Hydrology services and survey firms need to know how fast and how deep a river runs, right across its width, without putting people in the water. They want a towed survey float: a small uncrewed craft, pulled on a rope from a boat, bridge or bank. It carries an acoustic current profiler and radios its readings ashore with their satellite position.

It is sold through instrument suppliers, who add their own software and often fit their own antenna. The antenna must therefore stand on the surveyors' 5/8-11 UNC thread.

One person carries and launches it. It is set down on concrete ramps, runs aground and lies in the sun. It must tow straight, survive a grounding, stay afloat when holed, and not rest on its sensor when set down. Crews work far from mains power, so they must be able to renew the energy supply in the field within minutes, without exposing the electronics.

About 300 are wanted a year, at a middle price. The maker is a small marine-instrument workshop. It can pay for only a few large mould tools, and assembles by hand.

| Need | Target or limit |
|---|---|
| Length x width, ready to tow, without rope | 1,350 x 750 mm at most |
| Mass, complete | 15 kg at most |
| Current profile | from 0.3 m to 30 m of water |
| Depth sounding | to 60 m |
| Tow speed | 1.5 m/s |
| Supply | 12 V, 3.5 W on average, 8 h |
| Sealing of electronics | IP67 |
| Pull on the towing points | 650 N |
| Lift on one carrying point | 250 N |
| Antenna | 400 mm above water at least; 100 N sideways |
| Any part that keeps it straight | 100 N sideways at its tip; 30 N m against a stop, if it folds |

The designer's answer:

**What the river asks**

The float has three jobs: hold sound beams steadily under the surface, know where they are, and survive people and stones. The hard loads come from handling. 100 N on the antenna would capsize the float afloat, so that load belongs to the ramp. The 650 N tow pull splits over two bow eyes 324 mm apart. The bridle leaves each at about 33 degrees to the centreline, so each eye sees 325 / cos 33 = 390 N on a straight tow. When the float yaws until the pull lines up with one leg, that eye takes the whole 650 N.

**A solid board instead of a hollow shell**

A hollow shell 3 mm thick, with about 1.4 m² of surface, would weigh some 4 kg. Solid foam of about 37 litres at 150 kg/m³ weighs 5.5 kg. The shell saves 1.5 kg but fills when holed, so I choose solid, flexible closed-cell polyurethane under a sprayed polyurea skin. It displaces about three times the float's mass.

The hull is 1,218 by 608 mm and 80 thick, with a rising bow, two open channels underneath and a notch in the stern.

The profiler could hang from the bow in clean water, but 3 degrees of pitch moves the bow 32 mm up and down. I put the profiler in a well 209 mm behind mid-length, where the same pitch moves it 11 mm. Its face stands 30 mm below the hull.

**Two frequencies, and a sounder**

One frequency can't cover 0.3 to 30 m. Fresh water takes about 2 dB per metre at 3 MHz. Over the 66 m slanted path to 30 m and back that is about 130 dB, against about 15 dB at 1 MHz. The higher frequency, with its shorter wave, serves shallow water.

So there are four 30 mm discs at 1 MHz and four 10 mm discs at 3 MHz, all slanted 25 degrees, and one upright 36 mm disc at 0.5 MHz for depth. Three slanted beams would give the velocity; the fourth checks them. Each disc lies under 2 mm of polyurethane, level with the PVC head or slightly proud of it, so that no air stays there. Epoxy over the head's floor is a second barrier.

**Well, clamp and antenna**

The housing is 128 mm in diameter and slides in a well. PVC pipe varies too much to guide it, so a machined flange and ring, both bored 128.6, do that. A slit acetal collar, closed by one M5 screw, clamps it at any heading and within a 30 mm range of height, and a bead on the housing is the depth stop.

Raised 30 mm, the acoustic face is level with the hull's underside. The raised fin blades reach 6 mm lower, so on a flat floor they keep the face at least that far off the ground.

An antenna on the deck would need its offset from the beams corrected by compass. I stand it on the profiler's own axis instead, on a 19 x 1.5 aluminium tube. 100 N at the top of the antenna base puts 100 x 287 mm = 28.7 N m on the 12.6 mm neck of the lower stud. That is 146 MPa, against about 240 MPa at yield for 6061-T6.

**Fins that give way**

A fixed skeg tows straight but breaks, or holds the float off the ramp. Two side fins fold instead. Each locks raised, or 10 degrees down with its blade 94 mm below the hull. Locked down, a blade reaches 64 mm below the acoustic face; the axis of the side beam comes out as far as the blade only some 530 mm down.

At other angles friction holds the fin. Three disc springs press the arm on a nitrile washer with 1,300 N: 1,300 x 0.5 x 10 mm = 6.5 N m. The fin's weight needs about 1.3 N m, and drag at 1.5 m/s about 2 N m when fully lowered. A strike overcomes the friction and folds the fin. A locked fin does not fold.

At the end stops, 30 N m puts 1,300 N on each of two lugs, or 37 MPa on 7 x 5 mm of acetal. At a lock it puts 30 / 0.088 = 340 N on the lock pin. Over 12 mm that bends its 6.4 mm neck to about 160 MPa, against 380 at yield.

100 N inward at the tip of a lowered fin gives 51.8 N m at the hub's edge. On the arm's 25 x 17 mm section that is 43 MPa, against about 65 for acetal. Outward, it gives 53.5 N m at the pivot itself, where bore, spring recess and rounded edges weaken the arm. An eye 32 mm wide, as at the lock, would keep a section modulus of about 650 mm³ and reach 82 MPa, which is too much. The pivot's eye is therefore 40 mm wide: about 1,050 mm³ and 51 MPa. Above about 43 N the fin rocks on its springs before the pivot screw holds it hard.

**Getting loads into foam**

Bolts would crush foam, so every deck bolt runs through a rigid sleeve to a backing plate. The eye bolts have 316 steel sleeves that pass through the plastic plates, so their 6 kN preload never rests on plastic. With 650 N on a bow eye, a wall of 1.5 mm would be pressed with about 290 MPa at one edge, and annealed 316 yields at about 205. The wall is 2.5 mm, which brings that to about 140.

The aft plates are 12 mm phenolic laminate. Two tongues, 47 and 24 mm wide, carry each fin block. With 100 N at a fin's tip, tongues 10 mm thick would reach an estimated 99 MPa against about 100; at 12 mm it is 99 x (10 / 12)² = 69 MPa. The plates can't grow downwards, as the eye nuts below them end only 2 mm above the hull's underside. The handles are webbing: 250 N on one pulls each leg with 125 / sin 28.6 = 260 N, against over 5 kN of strength.

**Energy, boards and cables**

A built-in rechargeable pack needs a charger that the crew may not have. Sixteen AA cells can be bought almost anywhere. At about 2.4 Wh each they hold 38 Wh, against 3.5 W x 8 h = 28 Wh. Two 12 V cartridges each have a diode, and the load is cut off below 8 V.

The cartridges enter through two ports, closed by screw caps, at the front of the module. Each sits in its own tube, sealed at both ends from the boards, so changing cells exposes no electronics and a leaking cell stays in its tube. The compass sits 53 mm above the transceiver board, away from its coils.

One 7 mm cable joins module and profiler, looped so that the profiler can slide and turn. A 3.5 mm coax serves the antenna. Connectors, switch, vents, springs, ceramic discs and fixings are bought.

**What 300 a year pays for**

Only the hull, module case and radome justify large moulds; three small ones make the windows. Round parts are turned, most of them from plastics. Plates are routed, which asks for flat outlines and open holes. The fin arm, lock and hub each serve both sides. Only the fin blocks are handed.

**Building and servicing**

Sleeves go into the hull first, then plates, eyes, handles and module tray. The well and collar follow, then each fin, built on its block. The transducers are bonded into the head and potted face down; boards stack on it, and the housing closes over them. With mast and antenna on top, the profiler drops into the well. The module's boards stack on its lid, each plugged in while uppermost. The closed module is then strapped down, with straps that were threaded through the tray before it was screwed in, and the cables are plugged in. The profiler lifts out after one clamp screw and its cables are released.

**Check against the brief**

- Size: met, 656 of 750 mm wide over the fin locks, and about 1,300 of 1,350 mm long, ready to tow with the carabiner hanging at the bow. The limit is set without the rope; once a rope draws the bridle taut, the length is about 1,400 mm.
- Mass: met on estimate. The budget is 11.1 kg; the dense foam may bring it to 12.8, against 15. Weigh the first one.
- Carried and launched by one person: to be tried, with two handles.
- Current profile and depth range: to be tested. The acoustic range isn't measured.
- Radio link and satellite position: to be tested. The radio antenna is trimmed on the first lot.
- Tow speed and straight towing: the fins hold at 1.5 m/s by calculation; tracking is to be tested. Above about 2.7 m/s a deep-set fin is swept back.
- Supply: 12 V met; 8 h met by calculation with fresh, warm cells, 38 / 3.5 = 10.9 h, to be tested in cold water. If cold takes over a quarter, 8 h is missed; work that out from the cell maker's curves first.
- IP67: to be tested.
- Tow pull: to be proof-tested. The eye's joint stays shut and its steel sleeve stays below yield by calculation, but the foam round the sleeves is untried.
- Lift: webbing met; its clamps are to be tested.
- Antenna: height met, against 400 mm. Its board is 420 mm above the deck beside the well, and higher above the water. The 100 N is met at the stud, and to be worked out and tested through the collar, above all with the profiler raised, when its tapered end no longer touches the well's lower ring.
- Fins: 30 N m met at lugs and pin by calculation. 100 N sideways is met by calculation, inward and outward, at room temperature. The arm's eye at the pivot, with 51 MPa against about 65, has the thinnest margin and is to be tested first, then the laminate tongues, whose 69 MPa against about 100 is an estimate.
- Sun: the exposed plastics are UV-stabilised grades. Hot acetal is weaker, so the fin arm's margin has to be recalculated for it.
- Afloat when holed: met, the hull has nothing to flood, and its 37 litres carry 37 kg against 12.8.
- Grounding: not met with the fins locked down, otherwise to be tested. A fin held by friction folds, but a locked one doesn't, and the profiler's face stands 30 mm below the hull in use. The lock must be changed to let go under a strike, and a blow on the face calculated.
- Set down off the sensor: not met in every setting. On flat ground the face clears by at least 6 mm, but with the fins raised only once the profiler has been raised too. A stone can still touch it. The blades' lower edge must drop by 30 mm before release, so that raised fins clear even the lowered face by 6 + 30 - 30 = 6 mm; drag and tracking have to be worked out again. The model doesn't have these deeper blades yet.
- Field renewal of energy: two screw caps and two cartridges, with the boards sealed off; the minutes are to be timed.
- 5/8-11 thread: met, by the mast's upper stud.
- Few large moulds: met, three.
- Price: not costed; parts and hand assembly must be, before release.

design.py (build123d, millimetres) builds the pieces and their assembly, and ends with product, the parts list, where each made piece names the folder of its shop programs. Its other words: bodies: what moves as one, the first standing still; joins: how the copies of a body hold; joints: a tree, each at 0 in the pose drawn; after: joints that move first; holds_by: the pair that keeps a setting, or hand, or load; lifted: off the floor for this move; stops: copies that meet at the end of a range; cables: drawn only; order: each copy with the way it comes from, and how far; show: about six seconds of the product at work; stands: false if it is held, hung or bolted down; comes_out: pulls right out; slack: loose by nature, but captive; limbs: a latch, tab or flap that bends as part of its piece; carries: the load of its use; yearly: how many are made in a year; spec: the ratings, loads, sizes and flows of such a product; turn: leaves its place by turning; tools: tool points with their payload; balances: it walks, flies, swims or balances. Part 1 of 3:

FILE: design.py
"""Towed survey float with an acoustic current profiler, a battery and radio module and a satellite antenna."""
import collections
import functools
import math

from build123d import *

# x runs across the board, y aft, z up; the origin is the middle of the profiler's acoustic face.

# ---------------------------------------------------------------- standard parts
pitches = {3: 0.5, 4: 0.7, 5: 0.8, 6: 1.0, 8: 1.25}
clear = {3: 3.4, 4: 4.5, 5: 5.5, 6: 6.6, 8: 9.0}
button_heads = {3: (5.7, 1.65), 4: (7.6, 2.2), 5: (9.5, 2.75), 6: (10.5, 3.3)}  # ISO 7380
truss_heads = {6: (14, 3.5)}  # NF E 25-129
cap_heads = {4: (7, 4), 5: (8.5, 5), 6: (10, 6)}  # ISO 4762
key_sizes = {3: 2, 4: 2.5, 5: 3, 6: 4}
survey_d, survey_pitch = 15.875, 25.4 / 11  # 5/8-11 UNC survey thread
washer_t = 1.6
large_washers = {6: (18, 6.4, washer_t), 8: (24, 8.4, 2)}  # ISO 7093
lock_nuts = {4: (7, 3.2, 5), 6: (10, 5.2, 7), 8: (13, 6.8, 9.2)}  # ISO 10511: flats, height of the hexagon, height
# Sealed panel fittings: thread, pitch, stem, panel hole, the nut's flats and height, room for its spanner
Fitting = collections.namedtuple("Fitting", "d pitch stem hole flats nut_h room")
socket, button, lamp = Fitting(12, 1.5, 12, 12.2, 15, 4, 22), Fitting(12, 0.75, 10, 12.2, 14, 2.5, 22), Fitting(8, 0.75, 10, 8.2, 10, 2.5, 16)
tnc, vent = Fitting(9.525, 25.4 / 32, 10, 9.7, 12.7, 2.5, 20), Fitting(8, 0.75, 10, 8.2, 10, 2.5, 16)  # the TNC's thread is 3/8-32 UNEF
panel_t = 6
lead_in = 0.5

# ---------------------------------------------------------------- hull
hull_z = 30  # the running surface above the acoustic face
hull_t, shoulder_z, bevel_w = 80, 48, 36
chine_z, chine_w, side_lean = 4, 8, 1.5
rocker_y, rocker_r = -50, 5300
keel_y, keel_r = -230, 3800
side_x, stern_y, tail_x, tail_bevel = 287, 400, 185, 8
bow_line = [(side_x, rocker_y), (side_x, -190), (294, -300), (302, -420), (304, -520), (292, -605), (260, -674), (208, -732), (142, -779), (72, -809), (0, -818)]
notch_line = [(tail_x, stern_y), (184, 335), (172, 272), (141, 218), (82, 177), (0, 162)]
trough_z, trough_floor, trough_edge, trough_blend = 52, 84, 122, 18
trough_ramp, trough_stern_z = (70, 220), 70
ridge_top, ridge_foot, ridge_blend = 13, 44, 10
channel_x, channel_w, channel_h, channel_slope, channel_blend = 184, 156, 20, 16, 14  # two open channels in the bottom, which run out into the bow's rocker
seat_z = 78  # deck fittings stand in shallow seats
backing_z, backing_t, backing_rim, pocket_gap = 17, 6, 12, 1
post_z = backing_z + backing_t
aft_plate_t, aft_plate_z = 12, 13  # its tongues take the side load of a lowered fin; the eye nuts need the room below it
aft_post_z = aft_plate_z + aft_plate_t
aft_window_line = [(143, -125, 35), (210, -211, 12), (244, -158, 12), (244, -48, 18), (198, -48, 18)]
post_d, post_play, post_l = 15, 0.5, seat_z - post_z
aft_post_l = seat_z - aft_post_z
deck_screw, deck_bolt_l, tray_bolt_l, block_screw_l = 6, 80, 45, 25
eye_screw, eye_shank = 8, 80
eye_r, eye_wire, eye_collar, eye_high, bow_eye_turn = 14, 8, 20, 18, 70  # DIN 580 M8; the bow eyes stand in line with the bridle
anchor_y, anchor_t, anchor_rim = -607, 6, 13
anchor_eye, anchor_outer, anchor_inner = (162, 0), (195, -40), (134, -82)
aft_eye = (141, -125)
eye_post_d, eye_post_bore, eye_post_edge, eye_post_hole = 14, 9, 0.3, 14.2  # preload and tow pull press its edge with 140 MPa
eye_post_l, aft_eye_post_l = backing_t + post_l + anchor_t, aft_plate_t + aft_post_l
handle_x, handle_y, handle_span = 211, -121, 188
handle_w, handle_t, handle_foot, handle_rise, handle_knee, handle_crown, handle_tail = 25, 3, 17, 42, 20, 110, 12
handle_post_d = 20
handle_holes = [(handle_x, handle_y + s * handle_span / 2) for s in (1, -1)]
ring_at, ring_r, ring_wire = (175, -94), 16.5, 3
cord_eye_barrel, cord_eye_turn = 28, 4

# ---------------------------------------------------------------- well and collar
well_d, well_bore, well_bolt_r, well_bolts, well_screw = 190, 128.6, 85, 6, 5
flange_z, flange_t, spacer_d, spacer_hole = 39, 12, 10, 10.5
well_ring_z, well_ring_t = 5, 4
tube_z = well_ring_z + well_ring_t
tube_d, tube_wall = 140, 3.5  # PVC pipe SDR 41 to EN ISO 1452-2: thickest and most oval, it leaves 130.9, and flange and ring guide the profiler
collar_d, collar_bore, collar_h, collar_top_d, collar_cone, collar_foot, collar_slit = 152, 128.1, 52, 135, 12, 2, 3
collar_screw, collar_screw_r, collar_screw_angles, collar_thread = 4, 70, (40, 90, 140), 15
clamp_screw, clamp_y, clamp_z, clamp_seat, clamp_recess, clamp_thread = 5, -69.5, 19, 12, 10, 15
collar_z = hull_z + flange_z + flange_t

# ---------------------------------------------------------------- fins
pivot_y, pivot_z, lock_span = -150, 28, 88
fin_swing, tow_angle = 90, 10  # locked for towing, the blade stands 94 below the hull
hub_d, hub_t, hub_edge, pivot_d, pivot_l, pivot_bore = 38, 12, 2, 8, 35, 8.1
brake_d, brake_t, brake_play = 34, 1, 0.2  # the friction washer
stop_r, lug_w, lug_h, lug_span, stop_groove_w, stop_groove_h = 11.5, 7, 6, 20, 7.4, 5.5
peg_r, peg_d, peg_l, peg_hole, peg_hole_l = 13, 7.9, 5, 8, 5.5
arm_l, arm_w, arm_t, arm_eye, arm_edge, arm_recess_d = 495, 25, 13, 32, 4, 19
pivot_eye = 40  # wider than at the lock, as bore and spring recess weaken the arm here
# The arm is thickest, and has an eye, where the lock clamps it: 100 N sideways at its tip stress it to about 40 MPa there, and to 51 MPa at the pivot
arm_root_t, arm_taper = 17, (115, 265)
arm_z = hub_t + brake_t
spring_d, spring_bore, spring_t, spring_h, springs, spring_washer_t = 18, 8.2, 1, 1.15, 3, 1.5
pivot_head_z = arm_z + arm_t - 1
pivot_seat_z, spring_z = pivot_head_z - pivot_l, pivot_head_z - springs * spring_h
arm_recess_h = arm_z + arm_root_t + spring_washer_t - spring_z
arm_screws, fin_screw, fin_screw_l, arm_thread, screw_slot = (130, 240, 350, 460), 4, 14, 9.2, 6  # the slots let blade, cheek and arm grow apart in the sun
blade_t, blade_bevel, cheek_t = 5, 1.5, 2
blade_z = arm_z - cheek_t - blade_t
blade_line = [(42, -34, 14), (535, -34, 30), (535, 27, 24), (290, 72, 1150), (70, 43, 40), (42, 10, 30)]
cheek_line = [(66, -12, 5), (480, -12, 5), (480, 17, 12), (280, 50, 700), (66, 27, 12)]
cheek_screws = [(185, 29), (311, 32)]
block_front, block_back, block_top, block_w, block_corner, block_nut_room = -18, 130, 16, 22, 5, 19
block_seat, block_screw_xs, block_screw_in, block_thread = aft_post_z - pivot_z, (34, 116), 13, 15
pivot_lobe, lock_lobe = (block_front, 16, -19), (75, 98, -25)  # front, back and bottom of what hangs below the block's seat
boss_h, guide_w = blade_z - 0.2, 8.4  # the blade is clamped on a boss, whose slot ends over the two inserts
insert_z, insert_d, insert_l, insert_head_d, insert_head_t, insert_room = 1, 9.6, 12.7, 12.7, 1.3, 13
lock_screw, lock_reach, lock_thread_l, lock_neck_d, lock_knurl_l, lock_turns, lock_out = 8, 9, 11, 6.4, 8, 13, 32
lock_collar_d, lock_collar_t = 12, 1
wing_l, wing_w, wing_hub, wing_t, wing_edge, wing_bore, wing_hole, wing_hole_x = 58, 14, 20, 10, 3, 7.9, 5, 20

# ---------------------------------------------------------------- profiler
body_d, body_bore = 128, 108
head_h, head_flat_r, beam_angle, beam_r = 40, 26, 25, {"deep": 45, "shallow": 43}
spigot_d, spigot_h, seal_root, seal_w, seal_z, seal_cord = 107.8, 14, 104, 3.4, 5, 2.5
head_room_d, head_floor = 82, 25
head_screw, head_screw_r, head_seat_z, scallop_w, head_thread = 4, 59, 26, 10, 13
probe_r, probe_d, lead_d = 27, 5, 4
# Transducers: disc diameter and thickness, matching layer, cork jacket
beams = {"deep": (30, 2, 0.5, 2), "shallow": (10, 0.7, 0.5, 1), "sounder": (36, 4, 1, 4)}
beam_turns = {"deep": (0, 90, 180, 270), "shallow": (45, 135, 225, 315)}
jacket_w, window_t, absorber_t, stack_gap = 2, 2, 4, 0.2
resin_wall, resin_play, absorber_seat, key_w, key_depth, key_land, potting_h = 1.5, 0.03, 1, 1.5, 0.6, 1, 4
window_barb, window_draft, window_edge = 0.4, 0.08, 0.3
housing_top, bead_d, bead_h = 189, 133, 3
relief_d, relief_zs = 118, (60, 164)  # the housing is bored thinner between its two ends
cap_h, cap_edge, cap_gap = 21, 10, 0.2
cap_core_d, cap_core_y, cap_core_z = 54, 8, 15
cap_room_d, cap_ledge_t, cap_screw_r, cap_screws, cap_thread = 84, 8, 47.5, 6, 13.5
socket_y, socket_recess_w, socket_seat = -38, 28, 4
cap_ceiling = socket_seat - panel_t
foot_d, foot_top_d, foot_t, foot_edge, foot_h, foot_boss_d, foot_boss_top = 104, 97, 17, 2, 41, 52, 30
foot_screw, foot_screw_x, foot_screw_y, foot_thread, foot_scallop_r, foot_scallop_at = 6, 33, 24, 15, 22, 60
foot_land, foot_blend, foot_crown = 6, 8, 3
foot_z = housing_top + cap_h
mast_d, mast_wall, mast_l, ferrule_d, ferrule_low, ferrule_high = 19, 1.5, 210, 21, 33, 3
stud_low, stud_high, stud_relief, stud_relief_d, stud_thread, mast_spigot_d, mast_spigot_l = 36, 20, 4, 12.6, 21.5, 15.9, 25
mast_z = foot_z + foot_h
board_t, round_board_d, stack_r, stack_screw, stack_hole, stack_thread = 1.6, 102, 46, 3, 3.2, 7
stack_gaps, stack_turns = (15, 25, 25), (45, 135, 225, 305)  # one post is out of step, so that the compass fits in one heading only
stack_holes = [(stack_r * math.cos(math.radians(a)), stack_r * math.sin(math.radians(a))) for a in stack_turns]
stack_z = [head_h + spigot_h + sum(stack_gaps[:k + 1]) + k * board_t for k in range(3)]
lead_window, lead_ring_r, lead_header_r, header_pitch = 16, 5.5, 14, 2
echo_link, echo_link_end, drive_link, drive_link_end = (0, -41), (0, -17), (-38, 0), (-20, 0)
compass_link, compass_link_end, supply_link, link_window = (0, 38), (0, 16), (27, -14), (14, 7)
coil_r, coil_drop = 30, 3.5
header_h = 8  # JST PH socket with its plug
lamp_header_size, lamp_plug_size = (4.5, 3.5, 4.5), (4, 2.6, 5.6)  # JST ZH 2-way socket, and its plug
sachet_at, sachet_size = (-22, -18), (24, 14, 5)

# ---------------------------------------------------------------- antenna
antenna_z = mast_z + ferrule_low + mast_l + ferrule_high
base_d, base_boss_d, base_under, base_floor, base_ledge, base_top, base_bore, base_room_d, base_edge, base_blend = 148, 34, 23, 27, 33, 41, 140, 94, 1.5, 5
radome_d, radome_wall, radome_shoulder, radome_step_r, radome_step, radome_h = 139.4, 2.5, 10, 61, 4.5, 19
radome_seal_r, radome_seal_w, radome_cord, radome_groove_w, radome_groove_h = 58, 3, 2, 2.8, 1.5
radome_screw_r, radome_screws, radome_boss_d, radome_pilot, radome_pilot_l = 65.3, 6, 6.6, 2.3, 7
radome_blend = radome_wall / 2  # of the inside corners
antenna_board_d, antenna_screw_r, antenna_screw_angles, patch_w, patch_t = 110, 50.5, (0, 120, 240), 40, 6
tnc_x, tnc_gap, tnc_plug_l, tnc_boot_l = -38, 5, 38, 48

# ---------------------------------------------------------------- battery and radio module
module_y, module_z, module_tilt = -374, 69, 6
case_w, case_h, case_l, case_top_r, case_low_r, case_lean, case_wall = 116, 68, 172, 25, 20, 0.9, 3
case_nose, case_waist, case_room = -1, 64, (-3.8, -2.2)
case_blend, sleeve_seat_play, sleeve_seat_arc = case_wall / 2, 0.1, 120  # inside, round the front wall
case_ribs, rib_w, rib_h = (66, 98, 127), 5, 1.5
notch_ys, notches, notch_pitch, notch_w, notch_l, notch_depth = (58, 119), 7, 9, 4, 5, 1
case_flange_t, case_flange_out, lid_top_r, lid_low_r, lid_t, lid_edge = 4, 3, 17, 12, 10, 1.5
tunnel_w, tunnel_top, tunnel_h, tunnel_l = 64, 14, 9, 44
port_x, port_z, port_thread, port_pitch, port_seal_d, port_seal_l = 31, 40, 38, 1.5, 40.5, 5
port_d, sleeve_d, sleeve_l, sleeve_tail_d, port_thread_l, port_guide = 43.6, 45.4, 17, 41.5, 16, 36.4
battery_cap_d, battery_cap_h, battery_cap_l = 43, 8, 13
# The rings at both ends of a battery tube lie in grooves, stretched by 3 to 4% and squeezed by 22%
gland_cord, gland_h, gland_w, gland_play, gland_edge, gland_lead = 1.5, 1.15, 2.1, 0.2, 0.3, (0.4, 1.1)
cap_gland_z, cap_lip_z, cap_thread_z, cap_relief_d, tail_lip = 1.3, 4.5, 6.8, 35.8, 2.5
cap_gland_d, tail_gland_d = port_seal_d - 2 * gland_h, sleeve_tail_d + gland_play - 2 * gland_h
lid_screw, lid_screws = 3, [(s * u, v) for u, v in ((52.5, 63), (54, 3.5)) for s in (1, -1)]
lid_seal, lid_groove_w, lid_groove_h, lid_cord, lid_spigot, lid_spigot_h, lid_rim, lid_floor = -1, 2, 1.1, 1.5, -2.5, 5, 3, 1
# Places on the lid and the cradle are seen from astern
module_holes = [(s * u, v) for u, v in ((44, 13), (10, 57)) for s in (1, -1)]
lid_socket, lid_tnc, lid_button, lid_lamp, lid_vent = (0, 41), (-25, 20), (25, 20), (0, 18), (-28, 48)
lid_fittings = [(socket, lid_socket), (tnc, lid_tnc), (button, lid_button), (lamp, lid_lamp), (vent, lid_vent)]
module_gaps, module_board_in = (8, 15, 15), -5
module_board_y = [case_l - lid_floor - sum(module_gaps[:k + 1]) - k * board_t for k in range(2)]
# The boards face the bow, and are seen from there. Each lead comes through a window and turns back onto its plug, which is pushed in while that board lies uppermost
data_window, coax_window, button_window, lamp_window = ((-u, v) for u, v in (lid_socket, lid_tnc, lid_button, lid_lamp))
data_header, coax_header, button_header, lamp_header, radio_link, radio_link_end = (0, 30), (25, 31), (-25, 31), (12, 18), (-26, 54), (-26, 43)
pigtail_ends, battery_header_u, battery_loop_v, flat_lead_t = ((-24, 41), (12, 30)), 46, 28, 1.2
cradle_t, cradle_pocket_h, cradle_lead, cradle_in, cradle_notch, contact_d, contact_seat = 19, 9, 0.7, -4.5, (72, 15, 5), 10, 10.1
cradle_pocket_d, breather_r, breather_hole, breather_d, breather_t = sleeve_tail_d + gland_play, 14.5, 2, 8, 0.3
cradle_nose_d, cradle_nose_h = 22.6, 15  # only the cartridge's nose enters here: put in backwards, it keeps the cap 4 from home
cradle_y = module_board_y[1] - board_t - module_gaps[2] - cradle_t
holder_d, holder_l, holder_nose_d, holder_nose_l = 36, 106, 22, 5
port_l = battery_cap_l + holder_l
tail_gland_z = port_l - tail_lip - gland_w
cell_d, cell_bay_d, cell_l, cell_r = 14.3, 14.6, 50.5, 10.6  # IEC LR6 cells
strap_ys, strap_w, strap_t = (82, 143), 25, 1.5
pad_t, pad_w, pad_ys, pad_corner = 4, 84, (46, 160), 6
tray_t, tray_w, tray_ys, tray_corner, tray_slot_w = 4, 160, (34, 178), 10, 5
tray_screw_x, tray_screw_ys, tray_post_l = 69, (46, 166), 25
tray_z = -pad_t - tray_t
bay_front, bay_taper = -14, 10

# ---------------------------------------------------------------- tow link
link_at, link_way, link_roll = (6, -850, 71), (66, -36, -22), 15
link_span, link_wide_r, link_narrow_r, link_wire, link_sleeve, apex_eye_r = 50, 21, 12, 8, (15, 28), 8

# ---------------------------------------------------------------- cords and cables; those in pairs are given on the right
green_d, stay_d, bridle_d, rope_d, data_d, coax_d = 7, 5, 8, 7, 7, 3.5
green_way = [(167, -101, 116), (156, -112, 121), (145, -127, 125), (148, -150, 125), (165, -235, 126), (179, -328, 132), (184, -428, 138), (188, -525, 145), (193, -609, 149)]
stay_way = [(136, -140, 129), (144, -350, 140), (159, -564, 158)]
stay_eye_hitch = [(157, -581, 160), (163, -591, 161), (174, -584, 161)]
stay_hitch = [(133, -120, 127), (132, -138, 129), (136, -165, 130)]
bridle_way = [(116, -662, 172), (70, -738, 174), (35, -798, 157), (12, -833, 127)]
spare_way = [(-146, -612, 156), (-105, -612, 154), (-84, -582, 153), (-108, -548, 153), (-146, -548, 155)]
tie_d, tie_ways = 3, [[(-181, -367, 139), (-157, -359, 145), (-144, -350, 133)], [(177, -562, 147), (190, -555, 151), (204, -543, 142)]]
tie_knot_way = [(-181, -367, 134), (-179, -328, 132)]
rope_way = [(86, -893, 39), (109, -909, 26), (143, -926, 18), (183, -962, 12), (247, -1038, 7)]
rope_tail_way = [(86, -893, 39), (103, -915, 26), (106, -952, 18), (125, -989, 12), (186, -1040, 7)]
data_way = [(41, -157, 225), (90, -156, 255), (112, -114, 274), (103, -57, 257), (64, -33, 199), (69, -45, 144), (114, -81, 117), (159, -95, 169), (142, -85, 228),
            (88, -90, 248), (37, -123, 216), (38, -158, 165), (77, -163, 127), (111, -118, 116), (81, -70, 124), (31, -78, 128)]
coax_way = [(-35, 2, 404), (-33, 4, 376), (-41, 8, 308), (-79, 10, 232), (-123, -1, 169), (-146, -46, 144), (-107, -79, 134), (-54, -83, 132), (-7, -93, 120), (25, -112, 110), (111, -122, 111), (85, -51, 104)]
marker_wall, data_marker, coax_marker = 0.8, data_way[7], coax_way[0]  # each marker sleeve reaches from this point to the next
bow_hinge_y, bow_flex = -412, 8

UP = (Align.CENTER, Align.CENTER, Align.MIN)
DOWN = (Align.CENTER, Align.CENTER, Align.MAX)


# ================================================================ sketches and features
def polar(r, angle):
    return r * math.cos(math.radians(angle)), r * math.sin(math.radians(angle))


def outline(points, plane=Plane.XY):
    """A closed outline through points; a third number rounds that corner."""
    with BuildSketch(plane) as sketch:
        with BuildLine():
            Polyline(*[p[:2] for p in points], close=True)
        make_face()
        for x, y, *radius in points:
            if radius:
                fillet(sketch.vertices().sort_by_distance((x, y, 0))[0], radius[0])
    return sketch.sketch


def profile(points):
    """Half the section of a round piece, as radius and height."""
    return outline(points, Plane.XZ)


def around(points, rim, plane=Plane.XY):
    """A plate that leaves a rim round the points, which are given in order."""
    with BuildSketch(plane) as sketch:
        add(outline(points))
        offset(amount=rim, kind=Kind.ARC)
    return sketch.sketch


def core_of(d, pitch=None):
    """The tap drill."""
    return round(d - (pitch or pitches[d]) + 0.01, 1)


def drilled_for(d, depth, pitch=None):
    """How deep a hole is drilled for a blind thread."""
    return depth + math.ceil(3 * (pitch or pitches[d]) + 0.2) / 2


def tapped(d, depth, pitch=None):
    """A blind thread under z = 0, with its drilled end."""
    with BuildPart() as hole:
        Cylinder(d / 2, depth, align=DOWN)
        Cylinder(core_of(d, pitch) / 2, drilled_for(d, depth, pitch), align=DOWN)
    return hole.part


def from_below(x, y, z=0):
    return Location((x, y, z), (180, 0, 0))


def facing(origin, z_dir, x_dir):
    return Plane(origin=origin, x_dir=x_dir, z_dir=z_dir).location


# ================================================================ frames
def rise(y, start=rocker_y, radius=rocker_r):
    """How far the rocker lifts the deck at y."""
    return radius - math.sqrt(radius ** 2 - min(y - start, 0) ** 2)


def keel(y):
    return rise(y, keel_y, keel_r)


def on_rocker(y, start=rocker_y, radius=rocker_r):
    return Location((0, y, rise(y, start, radius)), (math.degrees(math.asin((y - start) / radius)), 0, 0))


hull_at = Location((0, 0, hull_z))
anchor_frame = on_rocker(anchor_y)
module_frame = Location((0, module_y, module_z), (-module_tilt, 0, 0))
anchor_holes = [anchor_eye, anchor_outer, anchor_inner]
block_screws = [(side_x - block_screw_in, pivot_y + x) for x in block_screw_xs]
aft_plate_line = [aft_eye, handle_holes[1], *block_screws, handle_holes[0]]
tray_holes = [(s * tray_screw_x, y) for y in tray_screw_ys for s in (1, -1)]
sides = (1, -1)


def mirrored(points, side):
    return [(side * x, y) for x, y in points]


def astern(y):
    """A plate across the module at y, facing aft."""
    return facing((0, y, 0), (0, 1, 0), (-1, 0, 0))


def beam_frames(kind):
    """On the head's face, with z along each beam into the head."""
    if kind == "sounder":
        return [Location()]
    height = (beam_r[kind] - head_flat_r) * math.tan(math.radians(beam_angle))
    return [Rot(0, 0, turn) * Pos(beam_r[kind], 0, height) * Rot(0, -beam_angle, 0) for turn in beam_turns[kind]]


def beam_levels(kind):
    """Diameter of the absorber's seat, and the depths of matching layer, disc, absorber and floor under the window's face."""
    disc_d, disc_t, match_t, _ = beams[kind]
    return disc_d + 2 * jacket_w, window_t, window_t + match_t, window_t + match_t + disc_t, window_t + match_t + disc_t + absorber_t


# ================================================================ hull and deck
def waterline(inset, height, end_inset=0, lift=None):
    """The hull's plan, drawn in by inset, at a height that follows the keel or the deck."""
    def spot(x, y):
        return Vector(x, y, height + (lift(y) if lift else 0))

    def drawn_in(half):
        line = half + [(-x, y) for x, y in half[-2::-1]]
        points = []
        for k, (x, y) in enumerate(line):
            way = Vector(line[min(k + 1, len(line) - 1)]) - Vector(line[max(k - 1, 0)])
            way = (way if 0 < k < len(line) - 1 else Vector(0, way.Y)).normalized()
            points.append((x + way.Y * inset * (1 if half is bow_line else -1), y - way.X * inset * (1 if half is bow_line else -1)))
        return points

    bow, notch, end = drawn_in(bow_line), drawn_in(notch_line), stern_y - end_inset
    notch = [(notch[0][0], end), *notch[1:-1], (notch[-1][0], end)]
    steps = [math.dist(a, b) for a, b in zip(bow_line, bow_line[1:])]
    run = [sum((steps + steps[::-1])[:k]) for k in range(len(bow))]
    return Wire([
        Edge.make_spline([spot(*p) for p in bow], [Vector(0, -1, 0), Vector(0, 1, 0)], parameters=run, scale=False),
        Edge.make_line(spot(*bow[-1]), spot(bow[-1][0], end)),
        Edge.make_line(spot(bow[-1][0], end), spot(*notch[-1])),
        Edge.make_spline([spot(*p) for p in notch[::-1]], parameters=list(range(len(notch)))),
        Edge.make_line(spot(*notch[0]), spot(bow[0][0], end)),
        Edge.make_line(spot(bow[0][0], end), spot(*bow[0]))])


def symmetric(half, plane=Plane.XY):
    return outline(half + [(-x, *rest) for x, *rest in half[::-1]], plane)


def flowing(half, plane):
    """A symmetric section whose corners with a third number are blended at about that radius."""
    points = half + [(-x, *rest) for x, *rest in half[::-1]]
    corners = []
    for before, (x, y, *radius), after in zip(points[-1:] + points, points, points[1:] + points[:1]):
        corner = Vector(x, y)
        back, on = ((Vector(p[:2]) - corner).normalized() for p in (before, after))
        run = sum(radius) / math.tan(math.radians(back.get_angle(on) / 2))
        corners.append([corner + back * run, corner, corner + on * run] if radius else [corner])
    with BuildSketch(plane) as sketch:
        with BuildLine():
            for last, corner in zip(corners[-1:] + corners, corners):
                Line(last[-1], corner[0])
                if len(corner) > 1:
                    Bezier(*corner)
        make_face()
    return sketch.sketch


def deck_section(y, floor=trough_z):
    return flowing([(trough_floor, floor, trough_blend), (trough_edge, hull_t, trough_blend), (side_x + 40, hull_t), (side_x + 40, -30)], Plane.XZ.offset(-y))


def below_curve(height, start, radius, reach=1000):
    """The side view of all that lies under a rocker line."""
    with BuildSketch(Plane.YZ) as side_view:
        with BuildLine():
            nose = (-reach, height + rise(-reach, start, radius))
            TangentArc((start, height), nose, tangent=(-1, 0))
            Polyline(nose, (-reach, -reach), (reach, -reach), (reach, height), (start, height))
        make_face()
    return side_view.sketch


@functools.cache
def hull_skin():
    over = 4
    bevel = bevel_w * (hull_t + over - shoulder_z) / (hull_t - shoulder_z)
    chine = side_lean + chine_w * (chine_z + over) / chine_z
    rocker = Axis((0, rocker_y, rocker_r), (-1, 0, 0))
    ridge = [(ridge_top, hull_t, ridge_blend), (ridge_foot, trough_z, trough_blend), (ridge_foot + trough_blend, trough_z), (ridge_foot + trough_blend, trough_z - over)]
    channel = [(channel_w / 2 - channel_slope, channel_h, channel_blend), (channel_w / 2 + channel_slope * over / channel_h, -over)]
    with BuildPart() as hull:
        revolve(flowing(ridge, Plane.XZ.offset(-rocker_y)), rocker, 10)
        split(bisect_by=Plane.XZ.offset(-module_y - 10))
        revolve(deck_section(rocker_y), rocker, 10)
        loft([deck_section(rocker_y), deck_section(trough_ramp[0]), deck_section(trough_ramp[1], trough_stern_z), deck_section(stern_y + 50, trough_stern_z)], ruled=True)
        add(Solid.make_loft([
            waterline(chine, -20, chine), waterline(chine, -over, chine, keel), waterline(side_lean, chine_z, side_lean, keel), waterline(0, shoulder_z, 0, rise),
            waterline(bevel, hull_t + over, tail_bevel, rise), waterline(bevel, 2 * hull_t, tail_bevel)], ruled=True), mode=Mode.INTERSECT)
        extrude(below_curve(0, keel_y, keel_r), side_x + 100, both=True, mode=Mode.SUBTRACT)
        for side in sides:
            extrude(flowing(channel, Plane.XZ.shift_origin((side * channel_x, 0, 0))), 2 * stern_y, both=True, mode=Mode.SUBTRACT)
    return hull.part


def post_places():
    """Where each post meets its backing plate, its diameter and its length."""
    places = []
    for side in sides:
        places += [(anchor_frame * Pos(x, y, post_z), d, post_l) for (x, y), d in zip(mirrored(anchor_holes, side), (eye_post_d, post_d, post_d))]
        places += [(Pos(x, y, aft_post_z), d, aft_post_l) for (x, y), d in zip(mirrored([aft_eye, *handle_holes], side), (eye_post_d, handle_post_d, handle_post_d))]
    return places + [(module_frame * Pos(x, y, tray_z - tray_post_l), post_d, tray_post_l) for x, y in tray_holes]


@functools.cache
def hull_moulding():
    with BuildPart() as hull:
        add(hull_skin())
        # Well, with the seats of its flange and ring
        seat_r, bore_r = well_d / 2 + pocket_gap, tube_d / 2 + 0.05
        revolve(profile([(0, -1), (seat_r + 0.5, -1), (seat_r, tube_z), (bore_r + 0.55, tube_z), (bore_r, flange_z), (seat_r, flange_z), (seat_r + 1.5, hull_t), (0, hull_t)]), Axis.Z, mode=Mode.SUBTRACT)
        # Bay of the module, with ways for its straps
        with BuildSketch(Plane(module_frame * Pos(0, (bay_front + tray_ys[1] + 4) / 2, tray_z))):
            RectangleRounded(tray_w + 2 * pocket_gap, tray_ys[1] + 4 - bay_front, tray_corner)
        extrude(amount=50, taper=-bay_taper, mode=Mode.SUBTRACT)
        for y in strap_ys:
            with BuildSketch(Plane(module_frame * Pos(0, y, tray_z - 2 * strap_t))):
                RectangleRounded(case_w + 14, strap_w + 3, 3)
            extrude(amount=4 * strap_t, taper=-bay_taper, mode=Mode.SUBTRACT)
        for y in tray_screw_ys:
            with BuildSketch(Plane(module_frame * Pos(0, y, tray_z - tray_post_l))):
                SlotCenterToCenter(2 * tray_screw_x, 2 * (backing_rim + pocket_gap))
            extrude(amount=-35, taper=-bay_taper, mode=Mode.SUBTRACT)
        for side in sides:
            # Seats on deck
            extrude(around(mirrored(anchor_holes, side), anchor_rim + pocket_gap, Plane(anchor_frame * Pos(0, 0, seat_z))), 8, taper=-bay_taper, mode=Mode.SUBTRACT)
            with BuildSketch(Plane.XY.offset(seat_z)):
                with Locations((side * handle_x, handle_y)):
                    SlotCenterToCenter(handle_span + 2 * handle_tail, handle_w + 6, rotation=90)
                with Locations((side * aft_eye[0], aft_eye[1])):
                    Circle(large_washers[eye_screw][0] / 2 + pocket_gap)
            extrude(amount=10, taper=-30, mode=Mode.SUBTRACT)
            # Pockets of the backing plates and the fin block
            extrude(around(mirrored(anchor_holes, side), backing_rim + pocket_gap, Plane(anchor_frame * Pos(0, 0, post_z))), -45, taper=-3, mode=Mode.SUBTRACT)
            extrude(around(mirrored(aft_plate_line, side), backing_rim + pocket_gap, Plane.XY.offset(aft_post_z)), -30, taper=-3, mode=Mode.SUBTRACT)
            with BuildSketch(Plane.XY.offset(pivot_z + block_top)):
                with Locations((side * side_x, pivot_y + (block_front + block_back) / 2)):
                    RectangleRounded(2 * (block_w + pocket_gap), block_back - block_front + 2 * pocket_gap, 2)
            extrude(amount=-hull_t, taper=-1, mode=Mode.SUBTRACT)
    return hull.part


def make_hull():
    with BuildPart() as hull:
        add(hull_moulding())
        for place, d, length in post_places():
            with Locations(place * Pos(0, 0, -1)):
                Cylinder((d + post_play) / 2, length + 2, align=UP, mode=Mode.SUBTRACT)
        with PolarLocations(well_bolt_r, well_bolts):
            Cylinder(spacer_hole / 2, flange_z + 1, align=UP, mode=Mode.SUBTRACT)
    return hull.part


def three_bolt_plate(rim, thickness):
    with BuildPart() as plate:
        extrude(around(anchor_holes, rim), thickness)
        with Locations(anchor_eye):
            Hole(eye_post_hole / 2)
        with Locations(anchor_outer, anchor_inner):
            Hole(clear[deck_screw] / 2)
    return plate.part


def make_anchor_plate():
    return three_bolt_plate(anchor_rim, anchor_t)


def make_bow_backing_plate():
    return three_bolt_plate(backing_rim, backing_t)


def make_aft_backing_plate():
    """Two tongues carry the fin block, and lead its torque to the posts of handle and eye"""
    fore, hind = (y for _, y in block_screws)
    lobe_fronts = (pivot_y + lobe[0] - block_corner - pocket_gap for lobe in (pivot_lobe, lock_lobe))
    with BuildPart() as plate:
        with BuildSketch():
            add(around(aft_plate_line, backing_rim) - outline(aft_window_line))
            for front, back in zip(lobe_fronts, (fore - backing_rim, hind - backing_rim)):
                with Locations((side_x, (front + back) / 2)):
                    RectangleRounded(2 * (block_w + pocket_gap), back - front, 4, mode=Mode.SUBTRACT)
        extrude(amount=aft_plate_t)
        with Locations(aft_eye):
            Hole(eye_post_hole / 2)
        with Locations(*handle_holes, *block_screws):
            Hole(clear[deck_screw] / 2)
    return plate.part


def make_backing_strip():
    with BuildPart() as strip:
        with BuildSketch():
            SlotCenterToCenter(2 * tray_screw_x, 2 * backing_rim)
        extrude(amount=backing_t)
        with GridLocations(2 * tray_screw_x, 0, 2, 1):
            Hole(clear[deck_screw] / 2)
    return strip.part


def post(length, d=post_d, bore=clear[deck_screw], edge=lead_in):
    """A sleeve that keeps a through bolt from crushing the foam"""
    with BuildPart() as sleeve:
        Cylinder(d / 2, length, align=UP)
        chamfer(sleeve.edges().filter_by(GeomType.CIRCLE), edge)
        Hole(bore / 2)
    return sleeve.part


def make_deck_post():
    return post(post_l)


def make_eye_post():
    """It passes through anchor plate and backing plate, so that the tow eye is drawn down on steel alone"""
    return post(eye_post_l, eye_post_d, eye_post_bore, eye_post_edge)


def make_aft_eye_post():
    """It passes through the backing plate, from washer to washer"""
    return post(aft_eye_post_l, eye_post_d, eye_post_bore, eye_post_edge)


def make_tray_post():
    return post(tray_post_l)


def make_handle_post():
    """Its top is the lower jaw that clamps the webbing"""
    return post(aft_post_l, handle_post_d)


handle_run = handle_span / 2 - handle_foot
handle_slope = math.degrees(math.atan2(handle_rise, handle_run))


def make_handle():
    """Webbing, clamped at each end between a post and a large washer; it stands 25 clear of the deck."""
    end, slope = handle_span / 2 + handle_tail + handle_w, math.radians(handle_slope)
    knee = handle_run + handle_t * math.tan(slope / 2)
    under = [(-end, 0), (-handle_run, 0, handle_knee + handle_t), (0, handle_rise, handle_crown), (handle_run, 0, handle_knee + handle_t), (end, 0)]
    over = [(end, handle_t), (knee, handle_t, handle_knee), (0, handle_rise + handle_t / math.cos(slope), handle_crown + handle_t), (-knee, handle_t, handle_knee), (-end, handle_t)]
    with BuildPart() as handle:
        extrude(outline(under + over, Plane.XZ), handle_w, both=True)
        with BuildSketch(Plane.XY.offset(-1)):
            SlotCenterToCenter(handle_span + 2 * handle_tail, handle_w)
            with GridLocations(handle_span, 0, 2, 1):
                Circle(clear[deck_screw] / 2, mode=Mode.SUBTRACT)
        extrude(amount=2 * handle_rise, mode=Mode.INTERSECT)
    return handle.part


def make_tray():
    with BuildPart() as tray:
        with BuildSketch():
            with Locations((0, sum(tray_ys) / 2)):
                RectangleRounded(tray_w, tray_ys[1] - tray_ys[0], tray_corner)
            with Locations(*[(s * (case_w / 2 + strap_t / 2), y) for y in strap_ys for s in sides]):
                SlotCenterToCenter(strap_w + 1, tray_slot_w, rotation=90, mode=Mode.SUBTRACT)
        extrude(amount=tray_t)
        with Locations(*tray_holes):
            Hole(clear[deck_screw] / 2)
    return tray.part


def make_pad():
    with BuildPart() as pad:
        with BuildSketch():
            with Locations((0, sum(pad_ys) / 2)):
                RectangleRounded(pad_w, pad_ys[1] - pad_ys[0], pad_corner)
        extrude(amount=pad_t)
    return pad.part


# ================================================================ well and collar
collar_holes = [polar(collar_screw_r, a) for a in collar_screw_angles]
well_holes = [polar(well_bolt_r, 360 * k / well_bolts) for k in range(well_bolts)]
sunk_d = 9.2  # seat of an ISO 10642 M4 head


def make_well_flange():
    with BuildPart() as flange:
        Cylinder(well_d / 2, flange_t, align=UP)
        Hole(well_bore / 2)
        with Locations(*well_holes):
            Hole(well_screw / 2)
        with Locations(*[from_below(x, y) for x, y in collar_holes]):
            CounterSinkHole(clear[collar_screw] / 2, sunk_d / 2, counter_sink_angle=90)
    return flange.part


def make_well_tube():
    with BuildPart() as tube:
        Cylinder(tube_d / 2, flange_z - tube_z, align=UP)
        Hole(tube_d / 2 - tube_wall)
    return tube.part


def make_well_ring():
    with BuildPart() as ring:
        Cylinder(well_d / 2, well_ring_t, align=UP)
        Hole(well_bore / 2)
        with Locations(*well_holes):
            Hole(clear[well_screw] / 2)
    return ring.part


def make_collar():
    r, bore = collar_d / 2, collar_bore / 2
    with BuildPart() as collar:
        revolve(profile([(bore, 0), (r - collar_foot, 0), (r, collar_foot), (r, collar_h - collar_cone), (collar_top_d / 2, collar_h), (bore + 1, collar_h), (bore, collar_h - 1)]), Axis.Z)
        with Locations((0, -r, 0)):
            Box(collar_slit, collar_d / 2, collar_h, align=UP, mode=Mode.SUBTRACT)
        with Locations(*[from_below(x, y) for x, y in collar_holes]):
            add(tapped(collar_screw, collar_thread), mode=Mode.SUBTRACT)
        with Locations(facing((0, clamp_y, clamp_z), (1, 0, 0), (0, 1, 0))):
            add(tapped(clamp_screw, clamp_thread), mode=Mode.SUBTRACT)
            Cylinder(clear[clamp_screw] / 2, r, align=UP, mode=Mode.SUBTRACT)
        with BuildSketch(Plane.YZ.offset(clamp_seat)):
            with Locations((clamp_y - clamp_recess / 2, clamp_z)):
                SlotCenterToCenter(clamp_recess, clamp_recess)
        extrude(amount=r, mode=Mode.SUBTRACT)
    return collar.part


# ================================================================ fins
groove_span = lug_span + fin_swing - math.degrees((stop_groove_w - lug_w) / stop_r)
pegs = [polar(peg_r, a) for a in (0, 90, 180, 270)]
peg_holes = [polar(peg_r, a - fin_swing / 2) for a in (0, 90, 180, 270)]
lock_bores = [polar(lock_span, -a) for a in (0, tow_angle)]
block_holes = [(x, block_seat, -block_screw_in) for x in block_screw_xs]


def block_line():
    line = [(block_back, block_seat), (block_back, block_top), (block_front, block_top)]
    for front, back, bottom in (pivot_lobe, lock_lobe):
        line += [(front, block_seat, block_corner)] * (front > block_front) + [(front, bottom, block_corner), (back, bottom, block_corner), (back, block_seat, block_corner)]
    return line


def guide_slot(plane=Plane.XY):
    with BuildSketch(plane) as slot:
        SlotArc(Edge.make_circle(lock_span, start_angle=0, end_angle=tow_angle), guide_w, -tow_angle)
    return slot.sketch


def make_right_fin_block():
    """The pivot is the origin: x runs aft, y up, and z outward to the hull's side at 0"""
    with BuildPart() as block:
        extrude(outline(block_line()), block_w, dir=(0, 0, -1))
        with BuildSketch():
            add(outline(block_line()))
            with Locations((sum(lock_lobe[:2]) / 2, 0)):
                Rectangle(lock_lobe[1] - lock_lobe[0], hull_t, mode=Mode.INTERSECT)
        extrude(amount=boss_h, dir=(0, 0, 1))
        extrude(guide_slot(Plane.XY.offset(insert_z)), boss_h, dir=(0, 0, 1), mode=Mode.SUBTRACT)
        with Locations(from_below(0, 0, -block_w)):
            CounterBoreHole(pivot_bore / 2, block_nut_room / 2, block_w + pivot_seat_z)
        with Locations(*[from_below(x, y, -block_w) for x, y in lock_bores]):
            CounterBoreHole(insert_d / 2, insert_room / 2, block_w + insert_z - insert_l, block_w + insert_z)
        with Locations(*peg_holes):
            Cylinder(peg_hole / 2, peg_hole_l, align=DOWN, mode=Mode.SUBTRACT)
        with Locations(*[facing(place, (0, -1, 0), (1, 0, 0)) for place in block_holes]):
            add(tapped(deck_screw, block_thread), mode=Mode.SUBTRACT)
    return block.part


def make_left_fin_block():
    with BuildPart() as block:
        mirror(make_right_fin_block(), Plane.YZ)
    return block.part


def stop_arcs(span, width, plane=Plane.XY):
    """Two opposite arcs round the pivot: the arm's lugs, or the grooves that end their swing."""
    with BuildSketch(plane) as arcs:
        for turn in (-90, 90):
            SlotArc(Edge.make_circle(stop_r, start_angle=90 - span / 2, end_angle=90 + span / 2), width, turn)
    return arcs.sketch


def make_fin_hub():
    with BuildPart() as hub:
        Cylinder(hub_d / 2, hub_t, align=UP)
        chamfer(hub.edges().sort_by(Axis.Z)[-1], hub_edge)
        Hole(pivot_bore / 2)
        extrude(stop_arcs(groove_span, stop_groove_w, Plane.XY.offset(hub_t)), -stop_groove_h, mode=Mode.SUBTRACT)
        with Locations(*pegs):
            Cylinder(peg_d / 2, peg_l, align=DOWN)
        chamfer(hub.edges().group_by(Axis.Z)[0], lead_in)
    return hub.part


def make_friction_washer():
    """It turns with the arm's lugs"""
    with BuildPart() as washer:
        Cylinder(brake_d / 2, brake_t, align=UP)
        Hole(pivot_d / 2 + brake_play)
        extrude(stop_arcs(lug_span, lug_w + brake_play), brake_t, mode=Mode.SUBTRACT)
    return washer.part


def arm_plan():
    with BuildSketch() as plan:
        with Locations((arm_l / 2, 0)):
            SlotCenterToCenter(arm_l, arm_w)
        Circle(pivot_eye / 2)
        with Locations((lock_span, 0)):
            Circle(arm_eye / 2)
        fillet([v for v in plan.vertices() if 0 < v.X < arm_taper[0] and abs(abs(v.Y) - arm_w / 2) < 0.01], arm_eye / 2)
    return plan.sketch


def make_fin_arm():
    with BuildPart() as arm:
        extrude(arm_plan(), arm_root_t)
        extrude(outline([(arm_taper[0], arm_root_t), (arm_taper[1], arm_t), (arm_l + arm_w, arm_t), (arm_l + arm_w, arm_root_t)], Plane.XZ), arm_w, both=True, mode=Mode.SUBTRACT)
        fillet([edge for edge in arm.edges() if edge.bounding_box().min.Z > arm_t / 2 and edge.bounding_box().size.X > 1], arm_edge)
        with Locations((0, 0, arm_root_t)):
            CounterBoreHole(pivot_bore / 2, arm_recess_d / 2, arm_recess_h)
        with Locations((lock_span, 0)):  # M8, in which the lock is parked
            Hole(lock_screw / 2)
        extrude(stop_arcs(lug_span, lug_w), lug_h, dir=(0, 0, -1))
        with Locations(*[from_below(x, 0) for x in arm_screws]):
            add(tapped(fin_screw, arm_thread), mode=Mode.SUBTRACT)
    return arm.part


def arm_slots():
    with BuildSketch() as slots:
        with Locations(*[(x, 0) for x in arm_screws]):
            SlotOverall(screw_slot, clear[fin_screw])
    return slots.sketch


def make_fin_blade():
    with BuildPart() as blade:
        extrude(outline(blade_line), blade_t)
        chamfer(blade.edges().filter_by(Plane.XY), blade_bevel)
        extrude(arm_slots(), blade_t, mode=Mode.SUBTRACT)
        with Locations(*cheek_screws):
            Hole(clear[fin_screw] / 2)
        with Locations((lock_span, 0)):
            Hole(clear[lock_screw] / 2)
    return blade.part


def make_fin_cheek():
    with BuildPart() as cheek:
        extrude(outline(cheek_line), cheek_t)
        extrude(arm_slots(), cheek_t, mode=Mode.SUBTRACT)
        with Locations(*cheek_screws):
            Hole(clear[fin_screw] / 2)
        with Locations((lock_span, 0)):
            Hole(clear[lock_screw] / 2)
    return cheek.part


lock_l = lock_reach + arm_z + arm_root_t
lock_knurl_z = lock_l + lock_collar_t


def make_lock_pin():
    """A captive screw, from its tip at z = 0: a thread for the block, a neck that passes the arm's thread, a collar that clamps the fin, and a knurl"""
    r, neck, collar, top = lock_screw / 2, lock_neck_d / 2, lock_collar_d / 2, lock_knurl_z + lock_knurl_l
    with BuildPart() as pin:
        revolve(profile([(0, 0), (r - 1, 0), (r, 1), (r, lock_thread_l - r + neck), (neck, lock_thread_l), (neck, lock_l),
                         (collar, lock_l), (collar, lock_knurl_z), (r, lock_knurl_z), (r, top - lead_in), (r - lead_in, top), (0, top)]), Axis.Z)
    return pin.part


def wing_plan():
    with BuildSketch() as plan:
        SlotOverall(wing_l, wing_w)
        Circle(wing_hub / 2)
        fillet([v for v in plan.vertices() if abs(v.X) < wing_hub / 2 and abs(abs(v.Y) - wing_w / 2) < 0.01], 8)
    return plan.sketch


def make_lock_wing():
    with BuildPart() as wing:
        extrude(wing_plan(), wing_t)
        fillet(wing.edges().group_by(Axis.Z)[-1], wing_edge)
        Cylinder(wing_bore / 2, lock_knurl_l + lead_in, align=UP, mode=Mode.SUBTRACT)
        with Locations((wing_hole_x, 0)):
            Hole(wing_hole / 2)
    return wing.part


# ================================================================ profiler
head_holes = [polar(head_screw_r, a) for a in beam_turns["shallow"]]
head_rim = (body_d / 2 - head_flat_r) * math.tan(math.radians(beam_angle))
head_top = head_h + spigot_h
probe_at = polar(probe_r, beam_turns["shallow"][0])
foot_holes = [(s * foot_screw_x, t * foot_screw_y) for s in sides for t in sides]
bead_z = collar_z + collar_h


def pocket_wall(kind):
    """From the pocket's mouth, past a groove for the window's barb, to the step on which the window stands: radius and depth"""
    seat_d, *_, floor = beam_levels(kind)
    r, step = seat_d / 2 + resin_wall, floor - absorber_seat
    groove = step - key_land
    return [(r, groove - key_w), (r + key_depth, groove - key_w), (r + key_depth, groove), (r, groove), (r, step)]


def pocket(kind):
    seat_d, *_, floor = beam_levels(kind)
    wall = pocket_wall(kind)
    with BuildPart() as hollow:
        revolve(profile([(0, -floor), (wall[0][0], -floor), *wall, (seat_d / 2, wall[-1][1]), (seat_d / 2, floor), (0, floor)]), Axis.Z)
    return hollow.part


def make_transducer_head():
    r, spigot, groove = body_d / 2, spigot_d / 2, head_h + seal_z
    with BuildPart() as head:
        revolve(profile([(0, 0), (head_flat_r, 0), (r, head_rim), (r, head_h), (spigot, head_h), (spigot, groove), (seal_root / 2, groove), (seal_root / 2, groove + seal_w), (spigot, groove + seal_w),
                         (spigot, head_top - 1), (spigot - 1, head_top), (head_room_d / 2, head_top), (head_room_d / 2, head_floor), (0, head_floor)]), Axis.Z)
        for kind in beams:
            hollow = pocket(kind)
            with Locations(*beam_frames(kind)):
                add(hollow, mode=Mode.SUBTRACT)
                Cylinder(lead_d / 2, head_floor + 2, align=UP, mode=Mode.SUBTRACT)
        with BuildSketch():
            with PolarLocations(head_screw_r + scallop_w / 2, 4, beam_turns["shallow"][0]):
                SlotCenterToCenter(scallop_w, scallop_w)
        extrude(amount=head_seat_z, mode=Mode.SUBTRACT)
        with Locations(*head_holes):
            Hole(clear[head_screw] / 2)
        with Locations(probe_at):
            Hole(probe_d / 2)
        with Locations(*[(x, y, head_top) for x, y in stack_holes]):
            add(tapped(stack_screw, stack_thread), mode=Mode.SUBTRACT)
    return head.part


def flat_ring(outer, inner, thickness):
    with BuildPart() as ring:
        Cylinder(outer / 2, thickness, align=UP)
        if inner:
            Hole(inner / 2)
    return ring.part


def make_absorber(kind):
    """Foam behind a disc"""
    return flat_ring(beam_levels(kind)[0] - stack_gap, lead_d, absorber_t)


def make_jacket(kind):
    """Cork round a disc"""
    return flat_ring(beam_levels(kind)[0] - stack_gap, beams[kind][0] + stack_gap, beams[kind][3])


def make_matching_layer(kind):
    """A quarter wave thick, three quarters at 3 MHz"""
    return flat_ring(beams[kind][0], 0, beams[kind][2])


def make_disc(kind):
    return flat_ring(beams[kind][0], 0, beams[kind][1])

def make_window(kind):
    """A moulded polyurethane cup. Its stack is bonded into it face down, and it is then bonded into the head, where a barb keeps it on its step.
    Its face lies flush with the head's, so that no air stays under it"""
    seat_d, match, _, absorber, _ = beam_levels(kind)
    (wall, barb), _, _, (_, ramp), (_, step) = pocket_wall(kind)
    r, disc_r, jacket_r, jacket = wall - resin_play, (beams[kind][0] + stack_gap) / 2, seat_d / 2 - stack_gap / 4, absorber - beams[kind][3]
    with BuildPart() as window:
        revolve(profile([(0, 0), (r - window_draft, 0, window_edge), (r, barb), (r + window_barb, barb), (r + window_barb, barb + key_w / 3), (r, ramp), (r - window_draft, step),
                         (jacket_r + window_draft, step), (jacket_r, jacket), (disc_r, jacket), (disc_r, match), (0, match)]), Axis.Z)
    return window.part


def make_lead_potting():
    """Epoxy round the leads in their nine holes and over the floor, a second barrier behind the windows"""
    with BuildPart() as potting:
        with Locations((0, 0, head_floor)):
            Cylinder(head_room_d / 2 - resin_play, potting_h, align=UP)
        for kind in beams:
            floor = beam_levels(kind)[-1]
            for frame in beam_frames(kind):
                with Locations(frame * Pos(0, 0, floor)):
                    Cylinder(lead_d / 2 - resin_play, (head_floor + potting_h / 2 - frame.position.Z) / Plane(frame).z_dir.Z - floor, align=UP)
        with Locations((*probe_at, head_floor)):
            Cylinder(probe_d / 2, 1, align=UP, mode=Mode.SUBTRACT)
    return potting.part


cap_holes = [polar(cap_screw_r, 360 * k / cap_screws) for k in range(cap_screws)]
cap_ledge_z = housing_top - spigot_h
cap_seal_z = -3 - seal_w


def make_housing():
    """The cap is screwed from inside onto a ledge in the bore."""
    r, bore, ledge = body_d / 2, body_bore / 2, cap_room_d / 2
    with BuildPart() as housing:
        revolve(profile([(bore + 0.8, head_h), (r - lead_in, head_h), (r, head_h + lead_in), (r, bead_z), (bead_d / 2, bead_z), (bead_d / 2, bead_z + bead_h), (r, bead_z + 2 * bead_h),
                         (r, housing_top - lead_in), (r - lead_in, housing_top), (bore + 0.8, housing_top), (bore, housing_top - 2), (bore, cap_ledge_z), (ledge, cap_ledge_z),
                         (ledge, cap_ledge_z - cap_ledge_t), (bore, cap_ledge_z - cap_ledge_t),
                         (bore, relief_zs[1]), (relief_d / 2, relief_zs[1]), (relief_d / 2, relief_zs[0]), (bore, relief_zs[0]), (bore, head_h + 2)]), Axis.Z)
        with Locations(*[from_below(x, y, head_h) for x, y in head_holes]):
            add(tapped(head_screw, head_thread), mode=Mode.SUBTRACT)
        with Locations(*cap_holes):
            Hole(clear[head_screw] / 2)
    return housing.part


def make_cap():
    """z = 0 on the housing's top; the spigot seats on the ledge."""
    r, spigot = body_d / 2, spigot_d / 2
    with BuildPart() as cap:
        revolve(profile([(0, cap_h), (r, cap_h, cap_edge), (r, cap_gap), (spigot, cap_gap), (spigot, cap_seal_z + seal_w), (seal_root / 2, cap_seal_z + seal_w), (seal_root / 2, cap_seal_z),
                         (spigot, cap_seal_z), (spigot, 1 - spigot_h), (spigot - 1, -spigot_h), (cap_room_d / 2, -spigot_h), (cap_room_d / 2, cap_ceiling), (0, cap_ceiling)]), Axis.Z)
        with BuildSketch(Plane.XY.offset(socket_seat)):
            with Locations((0, socket_y - r / 2)):
                SlotCenterToCenter(r, socket_recess_w, rotation=90)
        extrude(amount=cap_h, mode=Mode.SUBTRACT)
        with Locations((0, cap_core_y, cap_ceiling)):
            Cylinder(cap_core_d / 2, cap_core_z - cap_ceiling, align=UP, mode=Mode.SUBTRACT)
        with Locations(from_below(0, socket_y, -spigot_h)):
            CounterBoreHole(socket.hole / 2, socket.room / 2, spigot_h + cap_ceiling)
        with Locations(*[from_below(x, y, -spigot_h) for x, y in cap_holes]):
            add(tapped(head_screw, cap_thread), mode=Mode.SUBTRACT)
        with Locations(*[(x, y, cap_h) for x, y in foot_holes]):
            add(tapped(foot_screw, foot_thread), mode=Mode.SUBTRACT)
    return cap.part


foot_scallops = [polar(foot_scallop_at, a) for a in (0, 90, 180)]


def make_mast_foot():
    with BuildPart() as foot:
        revolve(profile([(0, 0), (foot_d / 2, 0), (foot_d / 2, foot_land), (foot_top_d / 2, foot_t, foot_edge), (foot_boss_d / 2, foot_t, foot_blend), (foot_boss_top / 2, foot_h, foot_crown), (0, foot_h)]), Axis.Z)
        with BuildSketch():
            with Locations((0, socket_y - foot_d / 4)):
                SlotCenterToCenter(foot_d / 2, socket_recess_w, rotation=90)
            with Locations(*foot_scallops):
                Circle(foot_scallop_r)
        extrude(amount=foot_h, mode=Mode.SUBTRACT)
        with Locations(*foot_holes):
            Hole(clear[foot_screw] / 2)
        Hole(survey_d / 2)  # 5/8-11 UNC
    return foot.part


def make_mast_tube():
    return flat_ring(mast_d, mast_d - 2 * mast_wall, mast_l)


def mast_end(collar, stud_l):
    """A 5/8-11 UNC stud under z = 0, a collar, and a spigot that is bonded in the tube."""
    r, spigot, top = survey_d / 2, mast_spigot_d / 2, collar + mast_spigot_l
    with BuildPart() as end:
        revolve(profile([(0, -stud_l), (r - 1.5, -stud_l), (r, -stud_l + 1.5), (r, -stud_relief), (stud_relief_d / 2, -stud_relief), (stud_relief_d / 2, 0), (ferrule_d / 2 - lead_in, 0), (ferrule_d / 2, lead_in),
                         (ferrule_d / 2, collar - lead_in), (ferrule_d / 2 - lead_in, collar), (spigot, collar), (spigot, top - 1), (spigot - 1, top), (0, top)]), Axis.Z)
    return end.part


def make_lower_mast_end():
    return mast_end(ferrule_low, stud_low)


def make_upper_mast_end():
    return mast_end(ferrule_high, stud_high)


def round_board(windows, centre=0):
    with BuildPart() as board:
        with BuildSketch():
            Circle(round_board_d / 2)
            if centre:
                Circle(centre / 2, mode=Mode.SUBTRACT)
            for place in windows:
                with Locations(place):
                    SlotOverall(*link_window, mode=Mode.SUBTRACT)
        extrude(amount=board_t)
        with Locations(*stack_holes):
            Hole(stack_hole / 2)
    return board.part


def make_transceiver_board():
    return round_board([], lead_window)


def make_processor_board():
    return round_board([echo_link, drive_link])


def make_compass_board():
    return round_board([compass_link, supply_link])


# ================================================================ antenna
radome_holes = [polar(radome_screw_r, 360 * (k + 0.5) / radome_screws) for k in range(radome_screws)]
antenna_holes = [polar(antenna_screw_r, a) for a in antenna_screw_angles]
antenna_thread = 5.5


def make_antenna_base():
    r = base_d / 2
    with BuildPart() as base:
        revolve(profile([(0, 0), (base_boss_d / 2 - 1, 0), (base_boss_d / 2, 1), (base_boss_d / 2, base_under, base_blend), (r, base_under, base_edge), (r, base_top, base_edge), (base_bore / 2 + lead_in, base_top),
                         (base_bore / 2, base_top - lead_in), (base_bore / 2, base_ledge), (base_room_d / 2, base_ledge), (base_room_d / 2, base_floor), (0, base_floor)]), Axis.Z)
        with Locations(from_below(0, 0)):  # 5/8-11 UNC
            add(tapped(survey_d, stud_thread, survey_pitch), mode=Mode.SUBTRACT)
        with BuildSketch(Plane.XY.offset(base_ledge)):
            Circle(radome_seal_r + radome_groove_w / 2)
            Circle(radome_seal_r - radome_groove_w / 2, mode=Mode.SUBTRACT)
        extrude(amount=-radome_groove_h, mode=Mode.SUBTRACT)
        with Locations(*radome_holes):
            Hole(stack_hole / 2)
        with Locations((tnc_x, 0)):
            Hole(tnc.hole / 2)
        with Locations(*[(x, y, base_ledge) for x, y in antenna_holes]):
            add(tapped(stack_screw, antenna_thread), mode=Mode.SUBTRACT)
    return base.part


def make_radome():
    r, w, crown, draft = radome_d / 2, radome_wall, radome_shoulder + radome_step, 0.2
    inner, outer = radome_seal_r - radome_seal_w / 2, radome_seal_r + radome_seal_w / 2
    with BuildPart() as radome:
        with BuildSketch(Plane.XZ) as section:
            with BuildLine():
                Polyline((radome_step_r - 4, crown), (radome_step_r, radome_shoulder), (r - draft, radome_shoulder), (r, 0), (r - w, 0), (r - w - draft, radome_shoulder - w),
                         (outer + draft, radome_shoulder - w), (outer, 0), (inner, 0), (inner - draft, crown - w - 2), (inner - 2, crown - w))
                TangentArc((0, radome_h - w), (inner - 2, crown - w), tangent=(1, 0))
                Line((0, radome_h - w), (0, radome_h))
                TangentArc((0, radome_h), (radome_step_r - 4, crown), tangent=(1, 0))
            make_face()
            for corner, radius in (((radome_step_r - 4, crown), 4), ((radome_step_r, radome_shoulder), 2), ((r - draft, radome_shoulder), 1.5)):
                fillet(section.vertices().sort_by_distance(corner)[0], radius)
            for corner in ((r - w - draft, radome_shoulder - w), (outer + draft, radome_shoulder - w), (inner - draft, crown - w - 2), (inner - 2, crown - w)):
                fillet(section.vertices().sort_by_distance(corner)[0], radome_blend)
        revolve(axis=Axis.Z)
        with Locations(*radome_holes):
            Cone(radome_boss_d / 2, radome_boss_d / 2 + draft, radome_shoulder - 2, align=UP)
            Cylinder(radome_pilot / 2, radome_pilot_l, align=UP, mode=Mode.SUBTRACT)
    return radome.part


def make_antenna_board():
    with BuildPart() as board:
        Cylinder(antenna_board_d / 2, board_t, align=UP)
        with Locations(*antenna_holes):
            Hole(stack_hole / 2)
    return board.part


# ================================================================ battery and radio module
def case_section(grow, plane=Plane.XY, lean=case_lean, top=None, low=None):
    """The case's section, grown all round; its sides lean in from the parting at half height."""
    x = case_w / 2 + grow
    half = [(x - lean, -grow, low or case_low_r + grow), *([(x, case_h / 2)] if lean else []), (x - lean, case_h + grow, top or case_top_r + grow)]
    return symmetric(half, plane)


def lid_plan(plane=Plane.XY):
    return case_section(case_flange_out, plane, top=lid_top_r, low=lid_low_r)
